We're bidding for a framework contract with a regional grid company. Their crews inspect lines and survey corridors from forest tracks and small clearings with no runway. They need an electric survey drone that takes off and lands vertically but cruises on a fixed wing, with a stabilised camera that can look ahead and straight down. Plan on 150 aircraft a year. The contract includes repairs, so their depot must be able to swap a broken leg or motor with hand tools.

Take-off mass is 12 kg at most, and that includes 1.5 kg of payload, camera counted. I want 90 minutes of cruise at about 70 km/h, plus two minutes of hover, with a fifth of the charge left at landing. Their vans are set up for a 44.4 V nominal supply. Span can be up to 2.8 m, but packed for the van nothing may be longer than 1.3 m, and the crew should rig it with no more than a hex key. It has to take 3 g in flight and a 1 m/s touchdown at full mass with the rotors stopped. Expect -10 to 40 °C, dust and the odd light shower.

It's a mid-priced product. Tenders weigh price against performance, so spend where it buys flying time and save elsewhere. We have the usual light-aircraft and drone workshop: machining, sheet work, routers, lasers, printers, thermoforming, paint and electronics. We have outside suppliers for castings, mouldings, extrusions, springs, carbon stock and drives. We don't have a lay-up room for large composite shells, and I don't want to build one for this.

---

**What 12 kg asks for**

1. **Load cases.** The weight is 12 × 9.81 = 118 N, or 29 N for each of four lift rotors. I design for 49 N each, which gives 1.66 times the weight for gusts if all share equally. One wing at 3 g carries 118 × 3 / 2 = 177 N. I allow 260 N on a foot at touchdown and 40 N on the tail.

2. **Separate lift and cruise drives.** Hovering at 29 N through a 406 mm disc takes 283 W ideally, about 470 W at 60% efficiency. Four rotors then draw 42 A. A pure multicopter with 17.6 Ah usable would fly for 25 minutes. Tilting rotors save motors but put an actuator in the lift path. I choose four fixed lift rotors and a pusher, and accept the drag of the stopped blades.

3. **2.5 m span.** The wing area is 0.57 m². At a lift coefficient of 1.3 it stalls near 16 m/s, against a cruise of 19 m/s. The same plan at 2.0 m span has 0.37 m² and stalls at 20 m/s, so it loses.

**Keeping five propellers and a tail apart**

4. **Two booms under the wing.** They carry the lift motors at x ±407 and y 128 and 943, and also the tail, so the pusher can turn between them. A single tail boom would push the cruise propeller to the nose, in front of the camera. Seen from above, the rear lift tips clear the pusher's by 407 - 203 - 190 = 14 mm.

5. **Inverted-V tail.** It ties the boom ends together and needs only two moving surfaces. With all 40 N on one 25 × 23 mm carbon tube, 330 mm from its seat, the stress is 13,200 / 435 = 30 MPa.

**Light shells without a lay-up room**

6. **Formed ABS skins on plywood frames.** Injection tools for 1.15 m skins don't suit 150 aircraft a year. Thermoforming needs only simple tools. The walls are 0.95 mm on the fuselage, 0.9 mm on the booms and 0.72 mm on the wings. Five stringers in each wing divide the thin skin against buckling, though too coarsely for hot days. ABS is heavier than a laminate; this is the design's main compromise.

7. **Carbon where the bending is.** A 25 × 22 mm joiner tube passes through the fuselage. At 3 g it sees 177 N × 487 mm = 86 N m, or 140 MPa. Outboard of it, 110 N at 339 mm gives 37 N m. Over a depth of 28 mm that is 1.3 kN, or 165 MPa in the thinner 10 × 0.8 mm spar strip. Both are modest for carbon, which bears over 500 MPa along its fibres.

8. **Unbroken boom girders.** Two plywood webs with 5 × 2 mm carbon caps run from motor to motor. The rear rotor's 49 N × 346 mm = 17 N m puts about 52 MPa in the outer edges of the caps. Two M5 screws, 150 mm apart, hold each boom on 8 mm dowels. The front dowel has 0.5 mm of slide each way, because nylon grows about 0.45 mm over that length in 30 K and carbon hardly does.

**Landing on springs**

9. **Bent 7075-T6 legs, 24 × 5 mm at the knee.** The stress there is 260 × 129 / 100 = 335 MPa, against a yield near 500 MPa. A threaded plate joins each pair, so one leg's bending passes into the other. Two screws release a leg.

**Axes and their drives**

10. **Lift rotors.** At 70% rotor efficiency, hover needs 404 W at about 6,000 rpm, or 0.64 N m against 0.7 rated. Full thrust needs about 1.07 N m against 1.2 peak. That assumes equal shares. With the balance point near the wing's quarter chord, at y 480, the front pair needs about 0.73 N m, slightly over the rating; a two-minute hover test must show that the motors stay cool enough. The front pair also limits level thrust to 98 × 815 / 463 = 173 N, 1.47 times the weight. Direct drive avoids a reducer. Each motor has two ball bearings and stands on an aluminium seat, which is screwed down through blocks pegged into the girders.

11. **Pusher.** With a lift-to-drag ratio of 10, cruise drag is 12 N. At 70% propeller efficiency that takes about 330 W at the shaft, or 0.48 N m at 6,500 rpm against 0.6 rated.

12. **Ailerons and ruddervators.** One hollow ABS profile serves all four. At 28 m/s, with a hinge coefficient of 0.4, an aileron needs about 0.18 N m. The servo gives 0.3 rated and 0.9 at stall, through equal 16 mm arms.

13. **Camera.** A ball in a yoke pans ±150° and tilts from 30° up to 90° down, between solid stops. A 0.4 kg head 5 mm out of balance needs 0.02 N m; the hollow-shaft motors give 0.05. The loom twists along the pan axis, so no slip ring is needed.

**Power through joints that come apart**

14. **Two six-cell 22 Ah packs in series** give 44.4 V and 977 Wh. They lie under the front hatch, held by frames ahead and behind and by two straps. Their anti-spark plugs stand in the hatch opening and are the main disconnect.

15. **Blind-mating connectors** at wing root and boom join power and signals as the parts slide together. Two motors at full thrust draw about 46 A through 60 A contacts. Tail leads run inside the tubes. Separate hoses take pitot and static pressure to the airspeed sensor.

**Making 150 a year**

- Shells and hatches: thermoformed and router-trimmed. They need draft, and a 0.2 mm glue gap at the frames to absorb wall scatter.
- Frames, ribs, webs and decks: laser-cut birch plywood, slotted to locate itself, then varnished.
- Fairings, fixed tail pieces, gimbal housings and most fittings: sintered PA12, because the shapes are curved and the numbers small.
- Control surfaces: sawn from extrusion, notched and drilled.
- Motor seats, leg plates and legs: laser-cut aluminium; the legs are bent at a 25 mm inside radius before they are hardened to T6.
- Couplings, dowels and latch pins: turned.
- Power board and hub board: FR4, populated and varnished.
- Bought: drives, servos, avionics, packs, connectors, carbon tube and strip.

**Assembly and service**

- Slot the frames and decks together, fit the boards, and bond the stack into the lower shell. Glass tape backs the seams.
- Fit the camera and bond on the upper shell.
- Build each wing round its ribs and leads, and each boom round its girders.
- In the field, slide the wings onto the joiners until they latch, push on the tail and tighten two sleeve nuts by hand. The booms can stay on the wings; taking them off needs a hex key.
- To change a lift motor, unplug its three leads behind the belly cover, peel their sleeve off the boom's side and take out four screws from below; it then comes out upward with its seat. The controller comes out through the same cover, but its supply and signal wires must be unsoldered.

**Check against the brief**

The model that follows lacks the lighter airframe, the taller legs and the wing skins for hot days that are asked for below, and can't be released until all three are settled.

- Take-off mass with 1.5 kg payload: **missed**. I budgeted 9.9 kg with packs and camera. The estimate is about 11.8 kg with wiring, which leaves only 0.2 kg beyond the camera. Lighter skins are the first remedy, but with the 0.4 kg camera head counted, 1.5 - 0.4 - 0.2 = 0.9 kg must go, and whatever the taller legs add on top; all the wing skins together weigh less than that. The PA12 and plywood pieces must lose weight too, at some cost in strength that has to be worked out; if that falls short, would the grid company accept a smaller payload?
- 90 minutes of cruise: **to be tested**. The reserve takes 4.4 Ah, and two minutes of hover 2.2 Ah if I allow 65 A for low packs and gusts. The other 15.4 Ah at about 9.2 A last 100 minutes. Climb, transition and the charge lost at -10 °C come out of that and must be worked out.
- Cruise at 70 km/h: **to be tested**; the stall margin is about 20%.
- Supply of 44.4 V: **met**.
- Span: **met**, 2.50 m of 2.8 m.
- Longest packed piece: **met**, a wing at 1.2 m corner to corner, with its boom on or off. The lift propellers must be turned across the boom for that.
- Rigging with a hex key: **met**, with the propellers and booms left on; wings and tail then need no tool. If the booms come off to save room, their screws also need fresh thread locker.
- 3 g: **to be tested**. The carbon has margin; the glued joints need proof loading.
- Touchdown at 1 m/s: **to be tested**. With all four feet down, the present leg stays below yield; on two, each takes about 390 N, or 500 MPa, which is the yield. A taller one springs further, so its stress and travel must be worked out for both cases, and the bonded gear blocks need a drop test with it.
- Landing on forest tracks and in small clearings: **missed**, for want of ground clearance; the first weak spot below gives the figures.
- Camera view ahead and down: **met**, by the tilt range.
- Stabilised camera: **to be tested** in pan and tilt. There is no roll axis, so the picture leans as the aircraft banks; a third axis or levelling in software must be settled.
- Leg and motor swaps with hand tools: **met**. The pusher's leads unplug through the rear hatch, and four screws free its mount.
- Dust and showers: **to be tested**, since the boom vents are open.
- Use from -10 to 40 °C: **missed**. The wing skins will wrinkle in heat: from 20 to 40 °C ABS wants to grow 0.18% and the carbon strips hardly at all, but the lower skin's 85 mm bays buckle near 3.6 × (0.72 / 85)² = 0.03%. Closer stringers or another skin must be worked out.
- Price: **not costed**; parts and hours must be priced before we bid.

Two weak spots remain. The camera and the pusher's tip stand only 31 mm above the ground, and a hard landing uses about 15 mm of that, so crews need a pad or short grass. Forest tracks and clearings promise neither, so the legs must be taller; the height has to be worked out from the stones and growth there, and will cost some weight and drag. The static port is near the nose, so airspeed needs calibrating in flight.

design.py (build123d, millimetres) builds the pieces and their assembly, and ends with product, the parts list, where each made piece names the folder of its shop programs. Part 1 of 5:

FILE: design.py
"""VTOL fixed-wing survey drone: four lift rotors on twin booms, a pusher, an inverted-V tail and a ball camera.

x runs along the span (the aircraft's left is +x), y aft from the nose, z up from the floor.
"""
import math
from bisect import bisect
from functools import cache, partial

from build123d import *


HULL_WALL, BOOM_WALL, WING_WALL, TAIL_WALL = 0.95, 0.9, 0.72, 0.8
SEAM = 0.08  # half the glue line between two shells
BOND = 0.06  # glue line between a shell and what it covers
FRAME_BOND = 0.2  # thickened glue between a shell and its frames takes up the scatter of the formed wall
TAPE = (12, 0.25)  # glass tape behind each seam: cured into the lower shell, it stands as a lip that locates the upper one
DRAFT = 2
UPPER, LOWER = 1, -1
PLY, THIN_PLY, ROOT_PLY = 3, 2, 4
PLAY = 0.3  # of a bonded seat in a cut or sintered piece
RUNNING = 0.05  # of a pin in a reamed hole
PILOT = 1.75  # for the 2.2 tapping screws

# ---- Fuselage: y, half width, belly, back, fullness above and below the seam
HULL_ROWS = [
    (0, 0, 191, 191, 2.0, 2.2),
    (25, 39, 172, 224, 2.1, 2.4),
    (90, 66, 154, 264, 2.3, 2.8),
    (170, 80, 142, 288, 2.6, 3.2),
    (320, 90, 131, 309, 3.2, 3.5),
    (450, 90, 130, 311, 3.6, 3.5),
    (600, 89, 130, 295, 3.6, 3.5),
    (700, 81, 134, 280, 3.3, 3.5),
    (790, 60, 158, 266, 3.1, 3.2),
    (880, 34, 194, 249, 3.0, 3.0),
]
HULL_LENGTH, NOSE_Z, SEAM_RISE = HULL_ROWS[-1][0], HULL_ROWS[0][2], 2
NOSE_TIP, NOSE_PLUG = 4, 14
HULL = Plane(Location((0, 0, NOSE_Z), (SEAM_RISE, 0, 0)))
# Hatches: plane of the rim, length, corner radius in front and behind, thumb screws (x, y)
FRONT_HATCH = (Plane(Location((0, 83, 242), (9.3, 0, 0))), 318, 46, 6, [(0, 92), (-62, 383), (62, 383)])
REAR_HATCH = (Plane(Location((0, 451, 295), (-6.4, 0, 0))), 338, 6, 12, [(-62, 464), (62, 464), (-45, 757), (45, 757)])
HATCH_TRIM, HATCH_GAP, COAMING_LAP, COAMING_WALL = -0.2, 0.6, 7, 1.3
FRAME_Y = [109, 220, 424, 610, 706]
FLOOR_Z, NOSE_DECK_Z, SHELF_Z = 147, 184, 206  # undersides
TENON, TENON_X = 16, 24
BEARER_X, BEARER_TENON_Z = 54, (212, 248)
LOOM_X, LOOM_Z, LOOM_HOLE = 71, 216, 18
PORT_Y, PORT_Z, PORT_D = 160, (214, 232), 6
DRAIN_AT, DRAIN_D, LEAD_SLOT_Y = (-20, 28), 5, 846
ANTENNA_Y, ANTENNA_D, ANTENNA_LENGTH, ANTENNA_SEAT = 63, 14, 235, (16, 0.5, 4)  # seat: diameter, height over and depth under the skin
TNC, TNC_PITCH, TNC_FLATS, TNC_NUT, TNC_END = 11.1, 0.907, 14, 2.5, 12  # TNC socket, thread 7/16-28 UNEF
PUCK_Y, PUCK_Z, PUCK_D, PUCK_HOLE = 750, 275, 66, 18
PUCK = Location((0, PUCK_Y, PUCK_Z), (-7, 0, 0))
PITOT_D, PITOT_OUT, PITOT_IN = 6, 32, 26
PITOT_CORE, PITOT_BORE, CORE_Z, NIPPLE_PITCH = 3, 2, (-34, 4), 8
STATIC_FLANGE, STATIC_NIPPLE = (14, 5), (4, 12)  # diameter, and how far each reaches in from the skin
PACK, PACK_Y, PAD = (76, 195, 62), 224, 2
PACK_STOP, PACK_TILT = 14, 5  # the frame ahead stands so far up the upper pack, which is tilted over it
PACK_SOCKET, PACK_SOCKET_AT, PACK_POLES, PACK_PLUG = (31, 15, 20), (26, 384, 291), 16, 22  # QS8-S
PACK_EARS, HOLDER_WALL, HOLDER_PEG = 39, 5, (5, 6)
STRAP, STRAP_Y = (20, 1.5), (270, 390)
POWER_BOARD, POWER_BOARD_Y = (84, 96), 534
FEEDER_HOLES, FEEDER_HOLE = [(-22, -37), (22, -37)], 5.5  # plated, for the packs' plus and minus
HUB_BOARD, HUB_BOARD_Y = (116, 86), 658
BOARD_THICK, BOARD_CORNER, BOARD_INSET, STANDOFF, TRAY_POST = 1.6, 3, 5, 10, 45
VOLTS = 44.4

# ---- Legs: y at the centre line, forward sweep, window in the belly from and to
FRONT_GEAR, REAR_GEAR = (347, 6, 327, 361), (672, 0, 658, 686)
LEG_TOP, LEG_THICK, LEG_BEND_R, LEG_ANGLE = 136, 5, 25, 53
LEG_ROOT, LEG_KNEE, LEG_TOE = 4, 47, 186
LEG_WIDE, LEG_NARROW, LEG_SCREWS, GEAR_WINDOW = 24, 17, (13, 37), 63
GEAR_FLOOR, GEAR_WALL = 2.5, 1.5

# ---- Wing: x, leading edge behind that of the root
WING_ROWS = [(100, 0), (463, 45), (845, 102), (998, 136), (1112, 174), (1181, 210), (1227, 251), (1251, 308)]
ROOT_X, TIP_X, ROOT_GAP = 100, 1250, 0.3
ROOT_CHORD, TRAIL_SWEEP, TRAIL_EDGE = 294, 1.85, 1.6
WING_THICKNESS, WING_CAMBER = 0.12, 0.02  # NACA 2412
WING = Location((0, 363, 269), (-2, 0, 0))
RIB_X, SERVO_RIB_X = [200, 299, 452, 564, 790, 950, 1096], 660
SPAR_AT, SPAR_SWEEP, SPAR_END = 125, 4.7, 1130
STRIP_WIDE, STRIP_THICK = 10, {UPPER: 1, LOWER: 0.8}  # the spar's carbon flanges
STRINGER_DEEP, STRINGER_LAP = 5, 2.5
NOSE_LINE, MIDDLE_LINE, AFT_LINE = (80, 5.5), (167, 3.2), (210, 1.6)  # of the stringers: chordwise place at the root, sweep
NOSE_TAPE, NOSE_TAPE_END = 4, 1210  # the leading edge's tape: how far aft and out it reaches
# Joiners: chordwise place, height, diameter, wall, the rib that ends their sleeves
MAIN_JOINER, REAR_JOINER = (108, 5, 25, 1.5, 2), (205, 4.5, 10, 1, 1)
SLEEVE_WALL, BUFFER = 0.75, 4
CONNECTOR, CONNECTOR_AT, CONNECTOR_HOLE = (24, 12, 8), (162, 5), 24
EAR_PITCH, EAR_WIDE, EAR_Z = 31, 7, (2.3, 4.3)  # by which each half is screwed in
POWER_PINS = {"1": (-8, 0), "2": (8, 0)}
SIGNAL_PINS = {str(3 + k): (2.54 * (k % 3 - 1), 3 * (k // 3) - 1.5) for k in range(6)}
LATCH_AT, LATCH_X, LATCH_THICK, LATCH_WIDE, LATCH_TRAVEL = 62, 93.75, 1.5, 12, 2
LATCH_STOP, LATCH_SEAT, LATCH_SPRING = 7.5, 11, 8.5
LATCH_COLLAR = (13, 2)  # hexagon for a spanner, which bears on the root rib

# ---- Control surfaces; y is measured from the hinge
AILERON_X, AILERON_LENGTH, AILERON_RISE = 567, 526, 2.3
SURFACE_CHORD, SURFACE_R = 42, 5  # ailerons and ruddervators are cut from one profile
HINGE_ROD, ROD_CHAMFER, HINGE_INSET, HINGE_WIDE, SHROUD, WEB_FACE = 2, 0.4, 40, 4, 3.5, 8
AILERON_HORN, RUDDER_HORN = 150, 104  # along the hinge
LINK_LENGTH, LINK_ARM, PUSHROD_D, PUSHROD_OFFSET, PUSHROD_LEG, PUSHROD_BEND = 50, 16, 2, 4.5, 9, 3
HORN_PEG, HORN_PEG_Y = 3, 9
SERVO_X, SERVO_Y, SERVO_THICK = (-36, -4), (-72.5, -42.5), 10
SERVO_LUGS, SERVO_SEAT = [(-20, -76.5), (-20, -38.5)], -4.1
SERVO_BAY = ((-42, 7), (-82, -33))

# ---- Booms: y, half width, belly, back, fullness above and below the seam
BOOM_X, BOOM_Z, TUBE_D = 407, 234, 25
NECK = TUBE_D / 2 + BOND + BOOM_WALL
BOOM_ROWS = [
    (61, 0, 0, 0, 2.0, 2.0),
    (77, 18, -9, 18, 2.1, 2.2),
    (100, 30, -13, 27, 2.4, 2.5),
    (135, 35, -14, 29, 2.6, 2.6),
    (185, 31, -14, 28, 2.6, 2.6),
    (260, 26, -14, 27, 2.6, 2.6),
    (780, 26, -14, 27, 2.6, 2.6),
    (850, 28, -14, 28, 2.6, 2.6),
    (905, 34, -14, 29, 2.6, 2.6),
    (943, 35, -14, 28, 2.6, 2.6),
    (975, 30, -14, 23, 2.4, 2.4),
    (1002, 17, -NECK, 16, 2.1, 2.1),
    (1025, NECK, -NECK, NECK, 2.0, 2.0),
    (1075, NECK, -NECK, NECK, 2.0, 2.0),
]
BOOM = Pos(BOOM_X, 0, BOOM_Z)
ROTOR_Y, MOTOR_HOLE = (128, 943), 64
ACCESS_HOLE, BELLY_SLOT, BELLY_SLOT_Y = 7, (12, 22), (176, 876)  # for the seats' screws and the motors' leads
BOOM_SCREWS = [(84, 15.5, 30), (234, 10, 20)]  # chordwise place, height of the head's seat, length
BOOM_SCREW_HOLE, BOOM_SCREW_RECESS = 5.4, 10.5
DOWEL_D, DOWEL_LENGTH, DOWEL_HEAD, DOWEL_TOPS = 8, 19, (12, 2.5), (-2, 4)  # each boom screw goes into one
DOWEL_SLIDE = 1  # the front one lies in a slot, as the nylon hardpoint grows with heat and the carbon girders don't
BOOM_PLUG_AT, BOOM_PLUG_LEVEL, HARDPOINT_WIDE = 186, -10, 18
SADDLE_Y, SADDLE_HALF, SADDLE_NOSE, SADDLE_FLOOR = (346, 672), 21.5, 50, 8
KEEL_X, KEEL_Y, KEEL_TOP = 17, (100, 986), 14
CAP, CAP_Y, CAP_Z = (2, 5), (108, 974), (-11, 9)  # carbon flanges along the inside of each keel
SEAT_D, SEAT_LENGTH, SEAT_THICK, SEAT_SCREWS = 60, 40, 2, (45, 20)
SEAT_BLOCK_Z, SEAT_PEG, SEAT_PEG_AT = 2, 5, [(-4.5, 6), (4.5, 6)]
ESC, ESC_Y, ESC_FINS, ESC_SCREWS = (14, 66, 28), (262, 790), 4, (-20, 20)
PUSHER_ESC_Y, HOOD_ROOF = 768, 1.6
TUBE_Y, TUBE_SOCKET = (896, 1182), 18
VENT, VENT_PITCH = (5, 44), 9
ESC_BAY, COVER_SCREWS, COVER_SEAT, CLEAT_Z = (26, 130), (-58, 58), -12.1, (-10.5, -4.5)  # under each controller

# ---- Drives
LIFT_MOTOR_D, LIFT_BOLTS, LIFT_HEIGHT = 60, 25, 36
LIFT_PROP_HUB, LIFT_PROP_BOLTS, CAP_THICK, LIFT_PITCH = 8, 12, 2, 140
# Blades: radius, leading edge, trailing edge as seen along the shaft, thickness
LIFT_BLADE = [(8, 7, -7, 5), (26, 8, -8, 5), (52, 12, -18, 4), (82, 14, -23, 3.4), (120, 14, -18, 2.8), (157, 12, -12, 2.2), (190, 9, -7, 1.6), (199.5, 6, -4, 1.2), (203, 3, -1, 0.6)]
PUSHER_BLADE = [(8, 8, -8, 9), (28, 9, -9, 8), (60, 13, -13, 6), (100, 14, -15, 4.5), (145, 11, -12, 3), (180, 6, -7, 1.8), (190, 2, -4, 1)]
PUSHER_Z, PUSHER_MOTOR_D, PUSHER_BOLTS, PUSHER_HEIGHT, PUSHER_HUB, PUSHER_PITCH = 221.5, 48, 30, 51, 14, 203
MOUNT_THICK, MOUNT_HOLES = 4, (46, 28)

# ---- Tail
TAIL_Y, TAIL_CHORD, TAIL_THICKNESS, TAIL_ANGLE, TAIL_FLAT = 1281, 166, 0.10, 46, 108
TAIL_SLOPE = (BOOM_X - TAIL_FLAT) / math.cos(math.radians(TAIL_ANGLE))
PANEL, SPIGOT, TAIL_SPAR = (30, 408), 10, 36
SPAR_TUBE, SPAR_TUBE_X, SPAR_BOSS, TAIL_RIB_X = (10, 8), (15, 423), 13, (80, 160, 240, 320)
TOP_JOINER, TOP_JOINER_Y, TOP_JOINER_HALF = (8, 6), 46, 96
POD_Y, POD_D, POD_BORE = (1250, 1472), 27, 22
TAIL_SCREW_X, TAIL_SCREW_Y, TONGUE = 11, (25, 112), (18, 12, 5)
COUPLING_Y, COUPLING_THREAD, COUPLING_PITCH = 1214, 30, 1.5
COUPLING_BORE, PILOT_LENGTH, SPIGOT_BORE, STUB_BORE = 22, 25, 20, 19
PILOT_BORE, PILOT_BORE_END, PILOT_LEAD, DRILL_POINT = 15, -10, 0.5, 140  # the thick wall round the plug insert grips its cross pin
CROSS_PIN, CROSS_PINS = 2.5, {"Spigot": (-28.5, 26), "Stub": (-14, 20)}  # they hold and clock the contact inserts: z, length
NUT_RING, RING_SEAT, RING_GROOVE = (22, 1.5), 22.65, (7.5, 9.5)  # greased; its drag keeps the sleeve nut from shaking loose
TAIL = Location((-BOOM_X, TAIL_Y, BOOM_Z), (0, -TAIL_ANGLE, 0))  # the right panel: x up the slope
CREASE = Location((TAIL_SLOPE, 0, 0), (0, TAIL_ANGLE, 0))

# ---- Camera gimbal, about the middle of its ball
GIMBAL_Y, GIMBAL_Z, CAMERA_UP = 168, 87, 25
BALL_R, BALL_HALF, BALL_WALL, BALL_GAP, LID_D, LID_SCREW_R = 56, 35, 1.5, 1, 83, 37
NECK_R, NECK_Z, CHEEK_SCREWS = 47, (42, 73), [(y, z) for y in (-20, 20) for z in (49, 66)]
RIM_SCREWS, RIM_SEAT = 64, 43.8  # six in each cheek: their circle, and x under their heads
LINER_X, LINER_R, LINER_BOSS = (37.2, 38.7), 37.5, 41.8
PAN_RANGE, TILT_RANGE, OVERRUN = [-150, 150], [CAMERA_UP - 30, CAMERA_UP + 90], 3  # the stops lie so far beyond the ranges
PAN_LUG, PAN_LUG_WIDE, TILT_PEG_R, TILT_PEG_D = (41, 46), 8, 24, 4
LOOM_POST_X, LOOM_POST_HEIGHT = -23, 50
SERVO_MOTOR_D, SERVO_MOTOR_HEIGHT, SERVO_MOTOR_BOLTS, SERVO_MOTOR_BORE = 35, 14, 20, 8
ISOLATOR_PITCH, ISOLATOR_HEIGHT, PLATE_THICK = 48, 8, 2
CAMERA, CAMERA_SCREWS, WINDOW_D, WINDOW_AT = (38, 58, 40), (-15, 15), 36, 49
SIDE_WALL = 2
GIMBAL = Pos(0, GIMBAL_Y, GIMBAL_Z)
BALL = GIMBAL * Rot(-CAMERA_UP, 0, 0)

ADD, CUT, KEEP = Mode.ADD, Mode.SUBTRACT, Mode.INTERSECT
X, Y, Z = Vector(1, 0, 0), Vector(0, 1, 0), Vector(0, 0, 1)
FAR = 2000


# ======== Features ========
def sin(degrees):
    return math.sin(math.radians(degrees))


def cos(degrees):
    return math.cos(math.radians(degrees))


def tan(degrees):
    return math.tan(math.radians(degrees))


def steps(start, end, count):
    return [start + (end - start) * k / count for k in range(count + 1)]


def about(middle, width):
    return middle - width / 2, middle + width / 2


def bolt_circle(d, count=4, first=0):
    return [(d / 2 * cos(first + 360 * k / count), d / 2 * sin(first + 360 * k / count)) for k in range(count)]


def corners(width, length):
    return [(x, y) for x in about(0, width) for y in about(0, length)]


def block(xs, ys, zs, mode=ADD):
    with Locations((min(xs), min(ys), min(zs))):
        Box(*(abs(b - a) for a, b in (xs, ys, zs)), align=Align.MIN, mode=mode)


def boss(start, way, d, length, mode=ADD):
    with Locations(Plane(start, z_dir=way).location):
        Cylinder(d / 2, length, align=(Align.CENTER, Align.CENTER, Align.MIN), mode=mode)


def bore(start, way, d, length, lead=0):
    """A hole, with a lead-in chamfer at its mouth."""
    boss(start, way, d, length, CUT)
    if lead:
        with Locations(Plane(start, z_dir=way).location):
            Cone(d / 2 + lead, d / 2, lead, align=(Align.CENTER, Align.CENTER, Align.MIN), mode=CUT)


def hexagon(start, way, flats, length, mode=ADD):
    extrude(Plane(start, x_dir=X, z_dir=way) * Face(Wire.make_polygon(bolt_circle(flats / cos(30), 6))), length, dir=way, mode=mode)


def turned(profile, mode=ADD):
    """Revolves a profile of (diameter, z) about z."""
    revolve(Face(Wire.make_polygon([(d / 2, 0, z) for d, z in profile])), Axis.Z, mode=mode)


def panel(xs, ys, radius=0, mode=ADD):
    """A rectangle in the open sketch."""
    with Locations((sum(xs) / 2, sum(ys) / 2)):
        if radius:
            RectangleRounded(abs(xs[1] - xs[0]), abs(ys[1] - ys[0]), radius, mode=mode)
        else:
            Rectangle(abs(xs[1] - xs[0]), abs(ys[1] - ys[0]), mode=mode)


def holes(places, d):
    with Locations(*places):
        Circle(d / 2, mode=CUT)


def curve(points):
    return Edge.make_spline([Vector(p) for p in points], parameters=list(range(len(points))))


def closed(*runs):
    """A wire through runs of points: each run is a spline, and straight lines link the runs."""
    edges = []
    for run, following in zip(runs, runs[1:] + runs[:1]):
        if len(run) > 1:
            edges.append(curve(run))
        if (Vector(run[-1]) - Vector(following[0])).length > 1e-6:
            edges.append(Edge.make_line(run[-1], following[0]))
    return Wire(edges)


def mirrored(piece):
    with BuildPart() as other:
        add(piece)
        mirror(about=Plane.YZ, mode=Mode.REPLACE)
    return other.part


def solve(rising, low, high):
    """Where a rising function passes zero."""
    for _ in range(30):
        middle = (low + high) / 2
        low, high = (middle, high) if rising(middle) < 0 else (low, middle)
    return low


# ======== Lines of the airframe ========
def faired(rows, at, scale):
    """The sizes between the rows, on curves that never overshoot; scale opens out the blunt end."""
    knots, x = [scale(r[0]) for r in rows], scale(at)
    k = min(max(bisect(knots, x) - 1, 0), len(rows) - 2)
    span = knots[k + 1] - knots[k]
    t, sizes = (x - knots[k]) / span, []
    for column in list(zip(*rows))[1:]:
        rates = [(column[i + 1] - column[i]) / (knots[i + 1] - knots[i]) for i in (max(k - 1, 0), k, min(k + 1, len(rows) - 2))]
        p, q = (2 * a * b / (a + b) if a * b > 0 else 0 for a, b in zip(rates, rates[1:]))
        sizes.append((1 - t) ** 2 * ((1 + 2 * t) * column[k] + t * span * p) + t * t * ((3 - 2 * t) * column[k + 1] + (t - 1) * span * q))
    return sizes


@cache
def hull_sizes(y):
    return faired(HULL_ROWS, y, lambda v: math.sqrt(max(v, 0)))


@cache
def boom_sizes(y):
    return faired(BOOM_ROWS, y, lambda v: math.sqrt(max(v - BOOM_ROWS[0][0], 0)))


def oval_point(sizes, seam_z, draft, side, y, t):
    """A point of a half section; t runs from the left seam (0) to the right one (1)."""
    half, belly, back, above, below = sizes
    height, power = (back - seam_z, above) if side == UPPER else (seam_z - belly, below)
    across, up = cos(180 * t), sin(180 * t)
    r = (abs(across) ** power + abs(up) ** power) ** (-1 / power)
    return Vector((half - tan(draft) * height * r * up) * r * across, y, seam_z + side * (SEAM + (height - SEAM) * r * up))


def hull_point(side, y, t):
    return oval_point(hull_sizes(y), NOSE_Z + y * tan(SEAM_RISE), DRAFT, side, y, t)


def boom_point(side, y, t):
    return oval_point(boom_sizes(y), 0, 0, side, y, t)


def naca(u, thickness, camber=0, side=UPPER):
    """Distance of a four-digit aerofoil's surface from its chord, in chords."""
    half = 5 * thickness * (0.2969 * math.sqrt(u) - 0.126 * u - 0.3516 * u**2 + 0.2843 * u**3 - 0.1036 * u**4)
    return half + side * camber * (1 - ((u - 0.4) / (0.4 if u < 0.4 else 0.6)) ** 2)


@cache
def leading_edge(x):
    return faired(WING_ROWS, x, lambda v: -math.sqrt(max(WING_ROWS[-1][0] - v, 0)))[0]


def trailing_edge(x):
    return ROOT_CHORD + (x - ROOT_X) * tan(TRAIL_SWEEP)


def wing_point(side, x, t):
    """A point of the wing; t runs from the leading edge (0) to the trailing edge (1)."""
    nose, u = leading_edge(x), t * t
    chord = trailing_edge(x) - nose
    return Vector(x, nose + u * chord, side * (SEAM + chord * naca(u, WING_THICKNESS, WING_CAMBER, side) + (TRAIL_EDGE / 2 - SEAM) * u))


def inward(surface, s, t):
    along = surface(s + 0.01, t) - surface(s - 0.01, t)
    around = surface(s, min(t + 1e-4, 1)) - surface(s, max(t - 1e-4, 0))
    normal = along.normalized().cross(around.normalized()).normalized()
    return normal if normal.dot((surface(s, 0) + surface(s, 1)) / 2 - surface(s, t)) > 0 else -normal


def under(surface, axis, s, t, depth):
    """The point in the plane of station s that lies depth under the surface."""
    source, point = s, surface(s, t)
    for _ in range(3 if depth else 0):
        point = surface(source, t) + inward(surface, source, t) * depth
        source += s - point.dot(axis)
    return point + axis * (s - point.dot(axis))


def oval_run(surface, y, depth=0):
    points = [under(surface, Y, y, t, depth) for t in steps(0, 1, 24)]
    for end in (0, -1):
        points[end] = Vector(points[end].X, y, surface(y, 0).Z)
    return points


def wing_run(side, x, depth=0):
    points = [under(partial(wing_point, side), X, x, t, depth) for t in steps(0, 1, 20)]
    return [Vector(x, points[0].Y, side * SEAM), *points[1:-1], Vector(x, trailing_edge(x), side * (TRAIL_EDGE / 2 - depth))]


def wing_height(side, x, y, depth=0):
    def height(at):
        return wing_point(side, x, math.sqrt((at - leading_edge(x)) / (trailing_edge(x) - leading_edge(x)))).Z

    return height(y) - side * depth * math.hypot(1, height(y + 0.5) - height(y - 0.5))


def wing_profile(x, front, rear, depth):
    """The wing's section between two chordwise places, as (y, z) runs."""
    places = [front + (rear - front) * t * (0.3 + 0.7 * t) for t in steps(0, 1, 16)]
    return [(y, wing_height(UPPER, x, y, depth)) for y in places], [(y, wing_height(LOWER, x, y, depth)) for y in places[::-1]]


def wing_slice(xs, ys, depth):
    return Solid.make_loft([Plane.YZ.offset(x) * closed(*wing_profile(x, *ys, depth)) for x in steps(*xs, 2)])


def ring(point, y, depth):
    upper, lower = (oval_run(partial(point, side), y, depth) for side in (UPPER, LOWER))
    return upper, [upper[-1], *lower[-2:0:-1], upper[0]]


def oval_slice(point, stations, depth):
    return Solid.make_loft([closed(*ring(point, y, depth)) for y in stations])


def oval_shell(surface, stations, outer, inner):
    return Solid.make_loft([closed(oval_run(surface, y, outer), oval_run(surface, y, inner)[::-1]) for y in stations])


def seam_tape(point, stations, wall):
    """The tape behind the left seam of an oval body."""
    def run(y, depth):
        found = []
        for side in (LOWER, UPPER):
            surface = partial(point, side)
            edge = solve(lambda t: side * (under(surface, Y, y, t, wall).Z - surface(y, 0).Z) - TAPE[0] / 2, 0, 0.3)
            found.append([under(surface, Y, y, t, depth) for t in steps(edge / 9, edge, 4)])
        return found[0][::-1] + found[1]

    with BuildPart() as tape:
        loft([Face(closed(run(y, wall + 2 * BOND), run(y, wall + 2 * BOND + TAPE[1])[::-1])) for y in stations])
    return tape.part


def on_back(x, y):
    """A place on top of the fuselage, with z square to the skin."""
    back = partial(hull_point, UPPER)
    t = solve(lambda v: x - back(y, v).X, 0, 1)
    return Plane(back(y, t), z_dir=-inward(back, y, t))


def on_belly(y):
    """A place under the fuselage, with z square to the skin and y forward."""
    belly = partial(hull_point, LOWER)
    return Plane(belly(y, 0.5), x_dir=X, z_dir=-inward(belly, y, 0.5))


def boom_height(side, x, y, depth):
    surface = partial(boom_point, side)
    return under(surface, Y, y, solve(lambda t: x - under(surface, Y, y, t, depth).X, 0, 0.5), depth).Z


HULL_STATIONS = [HULL_LENGTH * t * t * (2 - t) for t in steps(solve(lambda t: HULL_LENGTH * t * t * (2 - t) - NOSE_TIP, 0, 1), 1, 36)]
BOOM_STATIONS = [BOOM_ROWS[0][0] + q * q for q in steps(1.2, 15, 16)] + steps(320, 800, 12) + [830, 855, 878, 898, 916] + steps(932, BOOM_ROWS[-1][0], 13)
WING_STATIONS = [WING_ROWS[-1][0] - q * q for q in steps(math.sqrt(WING_ROWS[-1][0] - ROOT_X - ROOT_GAP), math.sqrt(WING_ROWS[-1][0] - TIP_X + WING_WALL), 30)]


@cache
def hull_shell(side):
    return oval_shell(partial(hull_point, side), HULL_STATIONS, 0, HULL_WALL)


def local(plane, shape):
    return shape.moved(plane.location.inverse())


def spot(place, *point):
    return (place * Pos(*point)).position


def way(place, *direction):
    return spot(place, *direction) - place.position


# ======== Fuselage ========
ANTENNA = Plane(on_back(0, ANTENNA_Y).origin, x_dir=X, z_dir=on_back(0, ANTENNA_Y).z_dir).location
PUSHER_ESC_AT = on_belly(PUSHER_ESC_Y).offset(ESC_FINS - ESC[0]).location
STACK_SEAM = FLOOR_Z + PLY + PAD + PACK[2]


def hatch_outline(hatch, grow):
    """The hatch as seen square to its rim."""
    plane, length, front_r, rear_r, _ = hatch
    rim = []
    for v in steps(-grow, length + grow, 14):
        at = plane.from_local_coords((0, v))
        t = solve(lambda u: hull_point(UPPER, at.Y, u).Z - at.Z, 0, 0.5)
        rim.append((hull_point(UPPER, at.Y, t).X + grow, v))
    with BuildSketch() as outline:
        add(Face(closed(rim, [(-x, v) for x, v in rim[::-1]])))
        fillet(outline.vertices().group_by(Axis.Y)[0], front_r)
        fillet(outline.vertices().group_by(Axis.Y)[-1], rear_r)
    return outline.face()


def sleeve_d(joiner):
    return joiner[2] + 2 * SLEEVE_WALL


def side_holes():
    """Where sleeves and wires pass the fuselage's sides: y, z, diameter."""
    sizes = [(*joiner[:2], sleeve_d(joiner) + PLAY) for joiner in (MAIN_JOINER, REAR_JOINER)] + [(*CONNECTOR_AT, CONNECTOR_HOLE)]
    return [(spot(WING, 0, y, z).Y, spot(WING, 0, y, z).Z, d) for y, z, d in sizes]


def upper_shell_holes():
    """Start, way, diameter and depth of each drilled hole."""
    found = [(Vector(side * ROOT_X, y, z), X * -side, math.ceil(d), 36) for side in (1, -1) for y, z, d in side_holes()]
    found += [(Vector(-ROOT_X, PORT_Y, z), X, PORT_D, 36) for z in PORT_Z]
    found += [(spot(ANTENNA, 0, 0, 1), way(ANTENNA, *-Z), ANTENNA_SEAT[0] + 0.5, 5)]
    return [(HULL.to_local_coords(at), way(HULL.location.inverse(), *along), d, depth) for at, along, d, depth in found]


def square_ends():
    block(about(0, FAR), (NOSE_TIP + 1, HULL_LENGTH - 1), about(0, FAR), KEEP)


def make_upper_shell():
    with BuildPart() as shell:
        add(local(HULL, hull_shell(UPPER)))
        square_ends()
        for hatch in (FRONT_HATCH, REAR_HATCH):
            extrude(local(HULL, hatch[0].offset(-8) * hatch_outline(hatch, HATCH_GAP)), 70, mode=CUT)
        for hole in upper_shell_holes():
            bore(*hole)
    return shell.part


def belly_openings():
    """Gimbal well, leg windows, drain and the window of the pusher's controller, as seen square to the seam."""
    def aft(y):
        return HULL.to_local_coords(hull_point(LOWER, y, 0.5)).Y

    with BuildSketch() as openings:
        with Locations((0, aft(GIMBAL_Y))):
            Circle(NECK_R + 2.5)
        with Locations((DRAIN_AT[0], aft(DRAIN_AT[1]))):
            Circle(DRAIN_D / 2)
        for gear in (FRONT_GEAR, REAR_GEAR):
            panel(about(0, 2 * GEAR_WINDOW), (aft(gear[2]), aft(gear[3])), 3)
        panel(about(0, 20), about(aft(LEAD_SLOT_Y), 22), 5)  # for the pusher's leads
        panel(about(0, ESC[2] + 1), [HULL.to_local_coords(spot(PUSHER_ESC_AT, 0, y, ESC[0] - ESC_FINS - 1)).Y for y in about(0, ESC[1] + 1.6)], 3)
    return openings.sketch


def make_lower_shell():
    with BuildPart() as shell:
        add(local(HULL, hull_shell(LOWER)))
        square_ends()
        extrude(belly_openings(), 120, dir=-Z, mode=CUT)
    return shell.part


@cache
def make_left_hull_tape():
    return seam_tape(hull_point, [y for y in HULL_STATIONS if NOSE_PLUG < y < HULL_LENGTH - 18], HULL_WALL)


def make_controller_hood():
    """Holds the pusher's controller with its fins out in the airstream under the belly"""
    with BuildPart() as hood:
        with Locations(PUSHER_ESC_AT):
            block(about(0, ESC[2] + 7), about(0, ESC[1] + 8), (-HOOD_ROOF, ESC[0]))
            block(about(0, ESC[2] + 1), about(0, ESC[1] + 2), (0, ESC[0]), CUT)
            for y in about(0, ESC[1] + 5):
                block(about(0, ESC[2] - 4), about(y, 6), (-HOOD_ROOF, ESC[0]), CUT)  # for the leads
            for y in ESC_SCREWS:
                bore((0, y, 0), -Z, 3.4, HOOD_ROOF)
        add(oval_slice(hull_point, steps(*about(PUSHER_ESC_Y, ESC[1] + 24), 6), HULL_WALL + BOND), mode=KEEP)
    return hood.part


def make_antenna_seat():
    """Bonded through the skin from below, it gives the antenna's socket two flat faces and holds its hexagon."""
    d, over, depth = ANTENNA_SEAT
    with BuildPart() as seat:
        boss((0, -4, over), -Z, d + 10, over + depth + 2)
        add(oval_slice(hull_point, steps(*about(ANTENNA_Y, 44), 6), HULL_WALL + BOND).moved(ANTENNA.inverse()), mode=KEEP)
        boss((0, 0, over), -Z, d, over + depth)
        bore((0, 0, -depth), Z, TNC + PLAY, over + depth, 0.3)
        block(about(0, TNC_FLATS + PLAY), about(0, FAR), (-depth - 2, -depth), CUT)
    return seat.part


def hatch_holes(hatch):
    seats = [(on_back(*at), 3.4) for at in hatch[4]] + ([(on_back(0, PUCK_Y), PUCK_HOLE)] if hatch is REAR_HATCH else [])
    return [(hatch[0].to_local_coords(seat.origin + seat.z_dir), way(hatch[0].location.inverse(), *-seat.z_dir), d, 4) for seat, d in seats]


def hatch_lid(hatch):
    with BuildPart() as lid:
        add(local(hatch[0], hull_shell(UPPER)))
        extrude(hatch_outline(hatch, HATCH_TRIM), 70, mode=KEEP)
        for hole in hatch_holes(hatch):
            bore(*hole)
    return lid.part


def make_front_hatch():
    return hatch_lid(FRONT_HATCH)


def make_rear_hatch():
    return hatch_lid(REAR_HATCH)


def coaming(hatch):
    """The ledge that a hatch lies on, bonded under the edge of its opening"""
    plane, length, _, _, screws = hatch
    seats = [Plane(plane.location.inverse() * on_back(*at).location) for at in screws]
    with BuildSketch(Plane.XY.offset(-2 * COAMING_LAP)) as mouth:
        add(hatch_outline(hatch, -COAMING_LAP))
        holes([(seat.origin.X, seat.origin.Y) for seat in seats], 20)
    with BuildPart() as ledge:
        add(local(plane, oval_shell(partial(hull_point, UPPER), HULL_STATIONS, HULL_WALL + BOND, HULL_WALL + BOND + COAMING_WALL)))
        block(about(0, FAR), (-COAMING_LAP, length + COAMING_LAP), (-COAMING_LAP, FAR), KEEP)
        extrude(mouth.sketch, 90, mode=CUT)
        for seat in seats:
            boss(seat.offset(-HULL_WALL - 0.6).origin, -seat.z_dir, 8, 5)
            bore(seat.origin, -seat.z_dir, 4, 10)
    return ledge.part


def make_front_coaming():
    return coaming(FRONT_HATCH)


def make_rear_coaming():
    return coaming(REAR_HATCH)


def frame(index, top, windows, decks, tongue=0):
    """A bulkhead with mortises for the decks that meet it, and flats that pass the seam tapes"""
    y = FRAME_Y[index]
    middle = Vector(0, y, NOSE_Z + y * tan(SEAM_RISE))
    faces = [ring(hull_point, at, HULL_WALL + FRAME_BOND) for at in about(y, PLY)]
    runs = [[min(pair, key=lambda p: (p - middle).length) for pair in zip(*halves)] for halves in zip(*faces)]
    with BuildPart() as bulkhead:
        with BuildSketch():
            add(Face(closed(*([(p.X, p.Z) for p in run] for run in runs))))
            panel(about(0, 2 * (runs[0][0].X - TAPE[1] - 0.6)), (0, top), mode=KEEP)
            for width, zs in windows:
                panel(about(0, width), zs, 6, CUT)
            if tongue:
                panel(about(0, PACK[0] - 4), (NOSE_DECK_Z, tongue), 4)
                panel(about(0, PACK[0] - 36), (NOSE_DECK_Z + 14, tongue - 14), 6, CUT)
            for z in decks:
                for x in (-TENON_X, TENON_X):
                    panel(about(x, TENON + PLAY), (z, z + PLY + PLAY), mode=CUT)
            if index in (2, 3):
                for side in (1, -1):
                    holes([(side * LOOM_X, LOOM_Z), (side * (LOOM_X - 7), LOOM_Z - 40)], LOOM_HOLE)
                    for z in BEARER_TENON_Z:
                        panel(about(side * BEARER_X, PLY + PLAY), about(z, TENON + PLAY), mode=CUT)
            if index == 2:
                panel(about(0, HOLDER_PEG[0] + PLAY), about(PACK_SOCKET_AT[2], HOLDER_PEG[1] + PLAY), mode=CUT)
                for side in (1, -1):
                    panel(about(side * PACK_SOCKET_AT[0], PACK_SOCKET[0]), about(PACK_SOCKET_AT[2], 13), 5, CUT)  # for the packs' feeders
        extrude(amount=PLY / 2, both=True)
    return bulkhead.part


def make_nose_frame():
    return frame(0, 228, [(108, (194, FAR)), (70, (162, 177))], [NOSE_DECK_Z])


def make_battery_frame():
    """Its tongue stops both packs from sliding forward."""
    return frame(1, 248, [(136, (195, FAR)), (110, (157, 177))], [NOSE_DECK_Z, FLOOR_Z], STACK_SEAM + PACK_STOP)


def make_main_frame():
    """Its cross bar stops both packs from sliding aft."""
    return frame(2, FAR, [(90, (157, STACK_SEAM - 9)), (90, (STACK_SEAM + 9, 270))], [FLOOR_Z])


def make_socket_holder():
    """Carries the pack sockets forward from the main frame, so that their plugs stand in the open hatch"""
    x, mouth, z = PACK_SOCKET_AT
    front, rear, half, zs = mouth + PACK_SOCKET[2] / 2, FRAME_Y[2] - PLY / 2, x + PACK_EARS / 2 + 3.5, about(z, PACK_SOCKET[1] + 4)
    with BuildPart() as holder:
        block(about(0, 2 * half), (front, rear), zs)
        block(about(0, HOLDER_PEG[0]), (rear, rear + PLY), about(z, HOLDER_PEG[1]))
        for side in (1, -1):
            block((side * 1, side * (half - 1.6)), (front + HOLDER_WALL, rear - 1.6), zs, CUT)
            block(about(side * x, PACK_SOCKET[0] + PLAY), (front, rear), about(z, PACK_SOCKET[1] + PLAY), CUT)
            for at in about(side * x, PACK_EARS):
                bore((at, front, z), Y, PILOT, HOLDER_WALL, 0.3)
    return holder.part


def make_rear_frame():
    return frame(3, 263, [(90, (157, 199)), (90, (216, FAR))], [FLOOR_Z, SHELF_Z])


def make_tail_frame():
    return frame(4, 252, [(104, (158, 199)), (22, (FLOOR_Z + PLY, 170)), (128, (216, FAR))], [FLOOR_Z, SHELF_Z])


def deck(width, bay):
    """The outline of a deck between two frames; its tenons reach the middle of each."""
    front, rear = FRAME_Y[bay : bay + 2]
    panel(about(0, width), (front + PLY / 2, rear - PLY / 2))
    for x in (-TENON_X, TENON_X):
        panel(about(x, TENON), (front + 0.1, rear - 0.1))


def board_holes(size, y=0):
    return [(u, y + v) for u, v in corners(size[0] - 2 * BOARD_INSET, size[1] - 2 * BOARD_INSET)]


def make_camera_deck():
    with BuildPart() as plate:
        with BuildSketch():
            deck(134, 0)
            holes([(x, GIMBAL_Y + y) for x, y in corners(ISOLATOR_PITCH, ISOLATOR_PITCH)], 3.4)
            panel(about(0, 32), (GIMBAL_Y - 15, GIMBAL_Y + 44), 8, CUT)  # the gimbal comes out with its loom
        extrude(amount=PLY)
    return plate.part


def make_battery_tray():
    with BuildPart() as plate:
        with BuildSketch():
            deck(104, 1)
            for y in STRAP_Y:
                for x in about(0, PACK[0] + 4):
                    panel(about(x, 4), about(y, STRAP[0] + 2), 1, CUT)
            for ys in ((232, 256), (284, 316), (372, 410)):
                panel(about(0, 48), ys, 8, CUT)
        extrude(amount=PLY)
    return plate.part


def make_power_floor():
    with BuildPart() as plate:
        with BuildSketch():
            deck(96, 2)
            holes(board_holes(POWER_BOARD, POWER_BOARD_Y), 3.4)
            for ys in ((438, 482), (498, 570)):
                panel(about(0, 58), ys, 8, CUT)
        extrude(amount=PLY)
    return plate.part


def make_rear_floor():
    with BuildPart() as plate:
        with BuildSketch():
            deck(88, 3)
            for x in (-27, 27):
                panel(about(x, 18), (620, 648), 6, CUT)
        extrude(amount=PLY)
    return plate.part


def make_hub_shelf():
    with BuildPart() as plate:
        with BuildSketch():
            deck(122, 3)
            holes(board_holes(HUB_BOARD, HUB_BOARD_Y), 3.4)
            panel(about(0, 88), about(HUB_BOARD_Y, 64), 8, CUT)
        extrude(amount=PLY)
    return plate.part


def make_avionics_tray():
    """Stands on four posts over the power board, and comes out through the rear hatch"""
    with BuildPart() as plate:
        with BuildSketch():
            panel(about(0, POWER_BOARD[0] + 2), about(POWER_BOARD_Y, POWER_BOARD[1] + 2), 6)
            holes(board_holes(POWER_BOARD, POWER_BOARD_Y), 3.4)
            panel(about(0, 24), (516, 566), 8, CUT)
        extrude(amount=PLY)
    return plate.part


def make_wing_bearer():
    """Leads the wing's lift from both sleeves into the frames"""
    front, rear = FRAME_Y[2] + PLY / 2, FRAME_Y[3] - PLY / 2
    with BuildPart() as plate:
        with BuildSketch():
            Polygon((front, 198), (rear, 198), (rear, 277), (490, 294), (450, 294), (front, 286), align=None)
            for z in BEARER_TENON_Z:
                panel((front - PLY, rear + PLY), about(z, TENON))
            for y, z, d in side_holes():
                holes([(y, z)], d)
            for ys in ((436, 506), (518, 598)):
                panel(ys, (217, 249), 8, CUT)
        extrude(amount=PLY / 2, both=True)
    return plate.part


def leg_places(gear):
    return [Location((0, gear[0], 0), (0, 0, turn)) for turn in (-gear[1], 180 + gear[1])]


def gear_block(gear):
    """Closes a leg window from inside, and is clamped between the legs and their plate"""
    front, rear, floor = gear[2] - 6, gear[3] + 6, LEG_TOP + GEAR_FLOOR
    with BuildPart() as pocket:
        add(oval_slice(hull_point, steps(front, rear, 3), HULL_WALL + BOND + GEAR_WALL))
        block(about(0, 108), (front + 3, rear - 3), (floor, FAR), KEEP)
    with BuildSketch(Plane.XY.offset(floor)) as plate_seat:
        add(leg_plate_outline(gear))
        offset(amount=2 * PLAY)
    with BuildPart() as seat:
        add(oval_slice(hull_point, steps(front, rear, 3), HULL_WALL + BOND))
        block(about(0, FAR), (0, FAR), (FLOOR_Z, FAR), CUT)
        block(about(0, 2 * GEAR_WINDOW), gear[2:], (0, LEG_TOP), CUT)
        block(about(0, 2 * (LEG_KNEE + 5)), (gear[2] + 1, gear[3] - 1), (LEG_TOP, FLOOR_Z))
        add(pocket.part, mode=CUT)
        extrude(plate_seat.sketch, FLOOR_Z - floor, dir=Z, mode=CUT)
        for x, y in leg_holes(gear):
            bore((x, y, LEG_TOP), Z, 4.5, GEAR_FLOOR, 0.3)
    return seat.part


def leg_holes(gear):
    return [(p.X, p.Y) for p in (spot(place, x, 0, 0) for place in leg_places(gear) for x in LEG_SCREWS)]


def leg_plate_outline(gear):
    edge = [(LEG_SCREWS[0] + 3, LEG_WIDE / 2 + 2), (LEG_KNEE + 2, 6)]
    with BuildSketch() as outline:
        Polygon(*[spot(place, *at) for place in leg_places(gear) for at in [(x, -y) for x, y in edge] + edge[::-1]], align=None)
        fillet(outline.vertices(), 3)
    return outline.face()


def leg_plate(gear):
    """Takes the screws of two legs, and leads the bending of one into the other"""
    with BuildPart() as plate:
        extrude(leg_plate_outline(gear), LEG_THICK, dir=Z)
        for x, y in leg_holes(gear):
            bore((x, y, 0), Z, 4, LEG_THICK)
    return plate.part


def make_front_leg_plate():
    return leg_plate(FRONT_GEAR)


def make_rear_leg_plate():
    return leg_plate(REAR_GEAR)


def make_front_gear_block():
    return gear_block(FRONT_GEAR)


def make_rear_gear_block():
    return gear_block(REAR_GEAR)


LEG_MID_R = LEG_BEND_R + LEG_THICK / 2
LEG_SHIN = (LEG_TOP - LEG_THICK - 2 * LEG_MID_R * (1 - cos(LEG_ANGLE))) / sin(LEG_ANGLE)


def make_leg():
    knee = LEG_KNEE + LEG_MID_R * tan(LEG_ANGLE / 2)
    heel = knee + (LEG_TOP - LEG_THICK) / tan(LEG_ANGLE)
    shin = LEG_KNEE + LEG_MID_R * sin(LEG_ANGLE)
    edge = [(LEG_ROOT, LEG_WIDE / 2), (shin, LEG_WIDE / 2), (shin + LEG_SHIN * cos(LEG_ANGLE), LEG_NARROW / 2), (LEG_TOE, LEG_NARROW / 2)]
    with BuildPart() as leg:
        with BuildLine(Plane.XZ) as spine:
            FilletPolyline((LEG_ROOT, LEG_TOP - LEG_THICK / 2), (knee, LEG_TOP - LEG_THICK / 2), (heel, LEG_THICK / 2), (LEG_TOE, LEG_THICK / 2), radius=LEG_MID_R)
        with BuildSketch(Plane.YZ.offset(LEG_ROOT)):
            panel(about(0, LEG_WIDE + 2), (LEG_TOP - LEG_THICK, LEG_TOP))
        sweep(path=spine.line)
        with BuildSketch() as plan:
            Polygon(*[(x, -y) for x, y in edge], *edge[::-1], align=None)
            fillet(plan.vertices().group_by(Axis.X)[-1], LEG_NARROW / 3)
        extrude(amount=LEG_TOP, mode=KEEP)
        for x in LEG_SCREWS:
            bore((x, 0, LEG_TOP), -Z, 4.5, LEG_THICK)
    return leg.part


def make_nose_plug():
    with BuildPart() as plug:
        add(oval_slice(hull_point, HULL_STATIONS, HULL_WALL + 2 * BOND))
        block(about(0, FAR), (0, NOSE_PLUG), (0, FAR), KEEP)
        cap = oval_slice(hull_point, [q * q for q in steps(1, math.sqrt(NOSE_TIP + 2), 4)], 0)
        add(cap.split(Plane(HULL.from_local_coords((0, NOSE_TIP + 0.8)), z_dir=HULL.y_dir), Keep.BOTTOM))
        bore((0, 1, NOSE_Z), Y, PITOT_D + PLAY, 20)
    return plug.part


CORE_SEAT = PITOT_CORE + 0.1
PITOT_OUTSIDE = [(PITOT_D - 0.6, -PITOT_IN), (PITOT_D, 0.3 - PITOT_IN), (PITOT_D, PITOT_OUT - 4), (3.6, PITOT_OUT)]
PITOT_INSIDE = [(PITOT_BORE, PITOT_OUT), (PITOT_BORE, CORE_Z[1] + 0.2), (CORE_SEAT, CORE_Z[1]), (CORE_SEAT, -PITOT_IN)]
STATIC_PORT = Plane(hull_point(UPPER, PORT_Y, solve(lambda t: PORT_Z[1] - hull_point(UPPER, PORT_Y, t).Z, 0.5, 1)), x_dir=Y, z_dir=X).location


def make_pitot_tube():
    """Leads the total pressure aft from its tip to the core, which takes the hose."""
    with BuildPart() as probe:
        turned(PITOT_OUTSIDE + PITOT_INSIDE)
    return probe.part


def make_pitot_core():
    return tube(PITOT_CORE, PITOT_BORE, CORE_Z[1] - CORE_Z[0])


def make_static_port():
    """Lies flush in the upper hole of the right flank, where the air has nearly its free pressure. Its flange is bonded
    behind the skin, and its nipple takes the hose"""
    def hull(depth):
        return oval_slice(hull_point, steps(*about(PORT_Y, 2 * STATIC_FLANGE[0]), 4), depth).moved(STATIC_PORT.inverse())

    with BuildPart() as fitting:
        for (d, reach), depth in ((STATIC_FLANGE, HULL_WALL + BOND), ((PORT_D - PLAY, STATIC_FLANGE[1]), 0)):
            boss((0, 0, reach), -Z, d, 2 * reach)
            add(hull(depth), mode=KEEP)
        boss((0, 0, STATIC_FLANGE[1]), Z, STATIC_NIPPLE[0], STATIC_NIPPLE[1] - STATIC_FLANGE[1])
        chamfer(fitting.edges().sort_by(Axis.Z)[-1], 0.3)
        bore((0, 0, STATIC_NIPPLE[1]), -Z, PITOT_BORE, 2 * STATIC_NIPPLE[1])
    return fitting.part


def make_firewall():
    front, wall = HULL_LENGTH - 18, 6
    with BuildPart() as cup:
        add(oval_slice(hull_point, steps(front, HULL_LENGTH, 2), HULL_WALL + BOND))
        add(oval_slice(hull_point, steps(front - 1, HULL_LENGTH - wall, 2), HULL_WALL + 1.8), mode=CUT)
        with BuildSketch(Plane.XZ.offset(-HULL_LENGTH)):
            panel(about(0, MOUNT_HOLES[0] + 9), about(PUSHER_Z, MOUNT_HOLES[1] + 9), 7)
        extrude(amount=-1)
        for x, z in corners(*MOUNT_HOLES):
            bore((x, HULL_LENGTH + 1, PUSHER_Z + z), -Y, 4, wall + 2, 0.3)
        bore((0, HULL_LENGTH + 1, PUSHER_Z), -Y, 22, wall + 2, 1)
    return cup.part


def make_puck_base():
    with BuildPart() as base:
        with Locations(PUCK):
            boss((0, 0, 0), -Z, PUCK_D - 6, 12)
            bore((0, 0, 0), -Z, PUCK_HOLE, 12, 0.5)
        add(oval_slice(hull_point, steps(*about(PUCK_Y, PUCK_D + 10), 4), -BOND), mode=CUT)
    return base.part


def connector_seat(place, toward):
    """Pockets and pilot holes for a connector half that lies toward +z or -z of its place."""
    with Locations(place):
        block(about(0, CONNECTOR[0] + 2 * PLAY), about(0, CONNECTOR[1] + 2 * PLAY), about(0, 24), CUT)
        block(about(0, EAR_PITCH + EAR_WIDE + 2 * PLAY), about(0, EAR_WIDE + 2 * PLAY), (-toward * 12, toward * EAR_Z[1]), CUT)
        for x in about(0, EAR_PITCH):
            bore((x, 0, toward * EAR_Z[1]), Z * toward, PILOT, 5.5, 0.3)


def flared_root(x, flare):
    """The root section, grown toward the fuselage."""
    runs = []
    for side, swell in ((UPPER, 1.03), (LOWER, 1.5)):
        points = [wing_point(side, ROOT_X, t) for t in steps(0, 1, 20)]
        runs.append([Vector(x, p.Y + flare * (52 * p.Y / ROOT_CHORD - 18), (p.Z - side * SEAM) * (1 + flare * (swell - 1))) for p in points])
    return closed(runs[0], runs[1][::-1])


@cache
def make_left_root_fairing():
    back = partial(hull_point, UPPER)
    hull = Solid.make_loft([closed(oval_run(back, y, -BOND)) for y in steps(310, 730, 14)])
    with BuildPart() as fairing:
        loft([Face(flared_root(x, flare)) for x, flare in ((ROOT_X, 0), (92, 0.15), (83, 0.5), (74, 0.9), (64, 1.3))])
        extrude(Plane.YZ.offset(ROOT_X - 1.6) * Face(closed(*wing_profile(ROOT_X, 5, ROOT_CHORD - 25, 1.5))), 50, dir=-X, mode=CUT)
        block((88, ROOT_X - 1), about(LATCH_AT, LATCH_WIDE + 7), (-11.6, 20.4))
        block((ROOT_X - 9.5, ROOT_X - 1), about(CONNECTOR_AT[0], EAR_PITCH + EAR_WIDE + 4), about(CONNECTOR_AT[1], CONNECTOR[1] + 4))
        for joiner in (MAIN_JOINER, REAR_JOINER):
            boss((ROOT_X - 1, *joiner[:2]), -X, sleeve_d(joiner) + 2.6, 8)
        add(hull.moved(WING.inverse()), mode=CUT)
        for joiner in (MAIN_JOINER, REAR_JOINER):
            bore((ROOT_X, *joiner[:2]), -X, sleeve_d(joiner) + PLAY, 40, 0.3)
        connector_seat(facing((ROOT_X, *CONNECTOR_AT), X, Y), -1)
        # The latch: a way for the slide, a pocket for its spring, bores for the wing's pin and the stop pin
        block(about(LATCH_X, LATCH_THICK + 0.4), about(LATCH_AT, LATCH_WIDE + 0.4), (-20, LATCH_SEAT + LATCH_TRAVEL + 0.5), CUT)
        bore((LATCH_X, LATCH_AT, LATCH_SEAT + LATCH_SPRING), -Z, 4.5, 40)
        bore((ROOT_X, LATCH_AT, 0), -X, LATCH_COLLAR[0] + 3, LATCH_COLLAR[1])
        bore((ROOT_X - LATCH_COLLAR[1], LATCH_AT, 0), -X, 6.4, 10.5, 0.6)
        bore((ROOT_X, LATCH_AT, LATCH_STOP), -X, 2 + PLAY, 12.5, 0.3)
    return fairing.part


def make_right_root_fairing():
    return mirrored(make_left_root_fairing())

def make_latch_slide():
    """Its eye drops into the groove of the wing's pin; the end under the wing is the button."""
    with BuildPart() as slide:
        with BuildSketch():
            panel(about(0, LATCH_WIDE), (-18, LATCH_SEAT), 1.5)
            panel(about(0, 2.4), (0, LATCH_SEAT + 2))
            with Locations((0, -LATCH_TRAVEL)):
                SlotOverall(7.8, 6.6, rotation=90, mode=CUT)
            with Locations((0, LATCH_STOP - LATCH_TRAVEL / 2)):
                SlotOverall(2 + LATCH_TRAVEL, 2.3, rotation=90, mode=CUT)
        extrude(amount=LATCH_THICK / 2, both=True)
    return slide.part


LATCH_GROOVE = about(ROOT_X + ROOT_GAP - LATCH_X, 2.4)
LATCH_STUD = [(3, -12), (4, -11.5), (4, -2), (3, -2), (3, 0)]
LATCH_HEAD = [(6, LATCH_COLLAR[1]), (6, LATCH_GROOVE[0]), (3.6, LATCH_GROOVE[0]), (3.6, LATCH_GROOVE[1]), (6, LATCH_GROOVE[1]), (6, 8.5), (2, 12)]


def make_latch_pin():
    with BuildPart() as pin:
        turned([(0, LATCH_STUD[0][1]), *LATCH_STUD, *LATCH_HEAD, (0, LATCH_HEAD[-1][1])])
        hexagon((0, 0, 0), Z, *LATCH_COLLAR)
    return pin.part


def tube(outside, inside, length):
    with BuildPart() as piece:
        boss((0, 0, 0), Z, outside, length)
        bore((0, 0, 0), Z, inside, length)
    return piece.part


SPRING_D, SPRING_WIRE, SPRING_FREE = 4, 0.5, 12


def make_latch_spring():
    return tube(SPRING_D, SPRING_D - 2 * SPRING_WIRE, LATCH_SPRING)  # the room that its coils take


def make_battery_pad():
    with BuildPart() as pad:
        with BuildSketch():
            panel(about(0, PACK[0] - 4), (2, PACK[1] - 2), 5)
            panel(about(0, PACK[0] - 28), (14, PACK[1] - 14), 5, CUT)
        extrude(amount=PAD)
    return pad.part


AUTOPILOT = (44, 76, 16)


def make_damping_pad():
    with BuildPart() as pad:
        with BuildSketch():
            RectangleRounded(*AUTOPILOT[:2], 4)
        extrude(amount=2 * PAD)
    return pad.part


def board(size, feeders=()):
    with BuildPart() as laminate:
        with BuildSketch():
            RectangleRounded(*size, BOARD_CORNER)
            holes(board_holes(size), 3.2)
            if feeders:
                holes(feeders, FEEDER_HOLE)
        extrude(amount=BOARD_THICK)
    return laminate.part


def make_power_board():
    return board(POWER_BOARD, FEEDER_HOLES)


def make_hub_board():
    return board(HUB_BOARD)


# ======== Wing: built on the left, about the root's leading edge ========
HINGE = Location((AILERON_X, trailing_edge(AILERON_X) - SURFACE_CHORD, AILERON_RISE), (0, 0, TRAIL_SWEEP))
AILERON_LINK = HINGE * Pos(AILERON_HORN, 0, 0)
# Webs: chordwise place at the root, sweep, thickness, outer end
MAIN_WEB = (SPAR_AT, SPAR_SWEEP, PLY, SPAR_END)
REAR_WEB = (ROOT_CHORD - SURFACE_CHORD - (WEB_FACE + THIN_PLY / 2) / cos(TRAIL_SWEEP), TRAIL_SWEEP, THIN_PLY, RIB_X[-1] + 12)
# Stringers cut the skin into strips too narrow to buckle: as the webs, then the inner end and the skin that they back
STRINGERS = {
    "Upper nose stringer": (*NOSE_LINE, THIN_PLY, RIB_X[5], RIB_X[2], UPPER),
    "Upper middle stringer": (*MIDDLE_LINE, THIN_PLY, RIB_X[4], RIB_X[0], UPPER),
    "Upper aft stringer": (*AFT_LINE, THIN_PLY, RIB_X[6], RIB_X[0], UPPER),
    "Lower nose stringer": (*NOSE_LINE, THIN_PLY, RIB_X[5], RIB_X[2], LOWER),
    "Lower aft stringer": (*AFT_LINE, THIN_PLY, SERVO_RIB_X, RIB_X[0], LOWER),
}
BOOM_PLUG = Plane((BOOM_X, BOOM_PLUG_AT, BOOM_PLUG_LEVEL), x_dir=Y).location


def hinge_places(length):
    return steps(HINGE_INSET, length - HINGE_INSET, 2)


def servo_bay(grow=0):
    with BuildSketch() as bay:
        panel(*((low - grow, high + grow) for low, high in SERVO_BAY), 4 + grow)
    return bay.face()


def wing_openings(side):
    with BuildSketch() as openings:
        with Locations(Pos(0, 0, -AILERON_RISE) * HINGE):
            panel((-1, AILERON_LENGTH + 1), (-SHROUD, SURFACE_CHORD + 10), 2.6)
        if side == UPPER:
            with Locations(*[(BOOM_X, y) for y, _, _ in BOOM_SCREWS]):
                Circle(5.5)
        else:
            with Locations(*[(BOOM_X, y) for y, _, _ in BOOM_SCREWS]):
                Circle(DOWEL_D / 2 + 1)
            panel(about(BOOM_X, CONNECTOR[1] + 2), about(BOOM_PLUG_AT, EAR_PITCH + EAR_WIDE + 2), 2)
            add(servo_bay().moved(Pos(0, 0, -AILERON_RISE) * AILERON_LINK))
    return openings.sketch
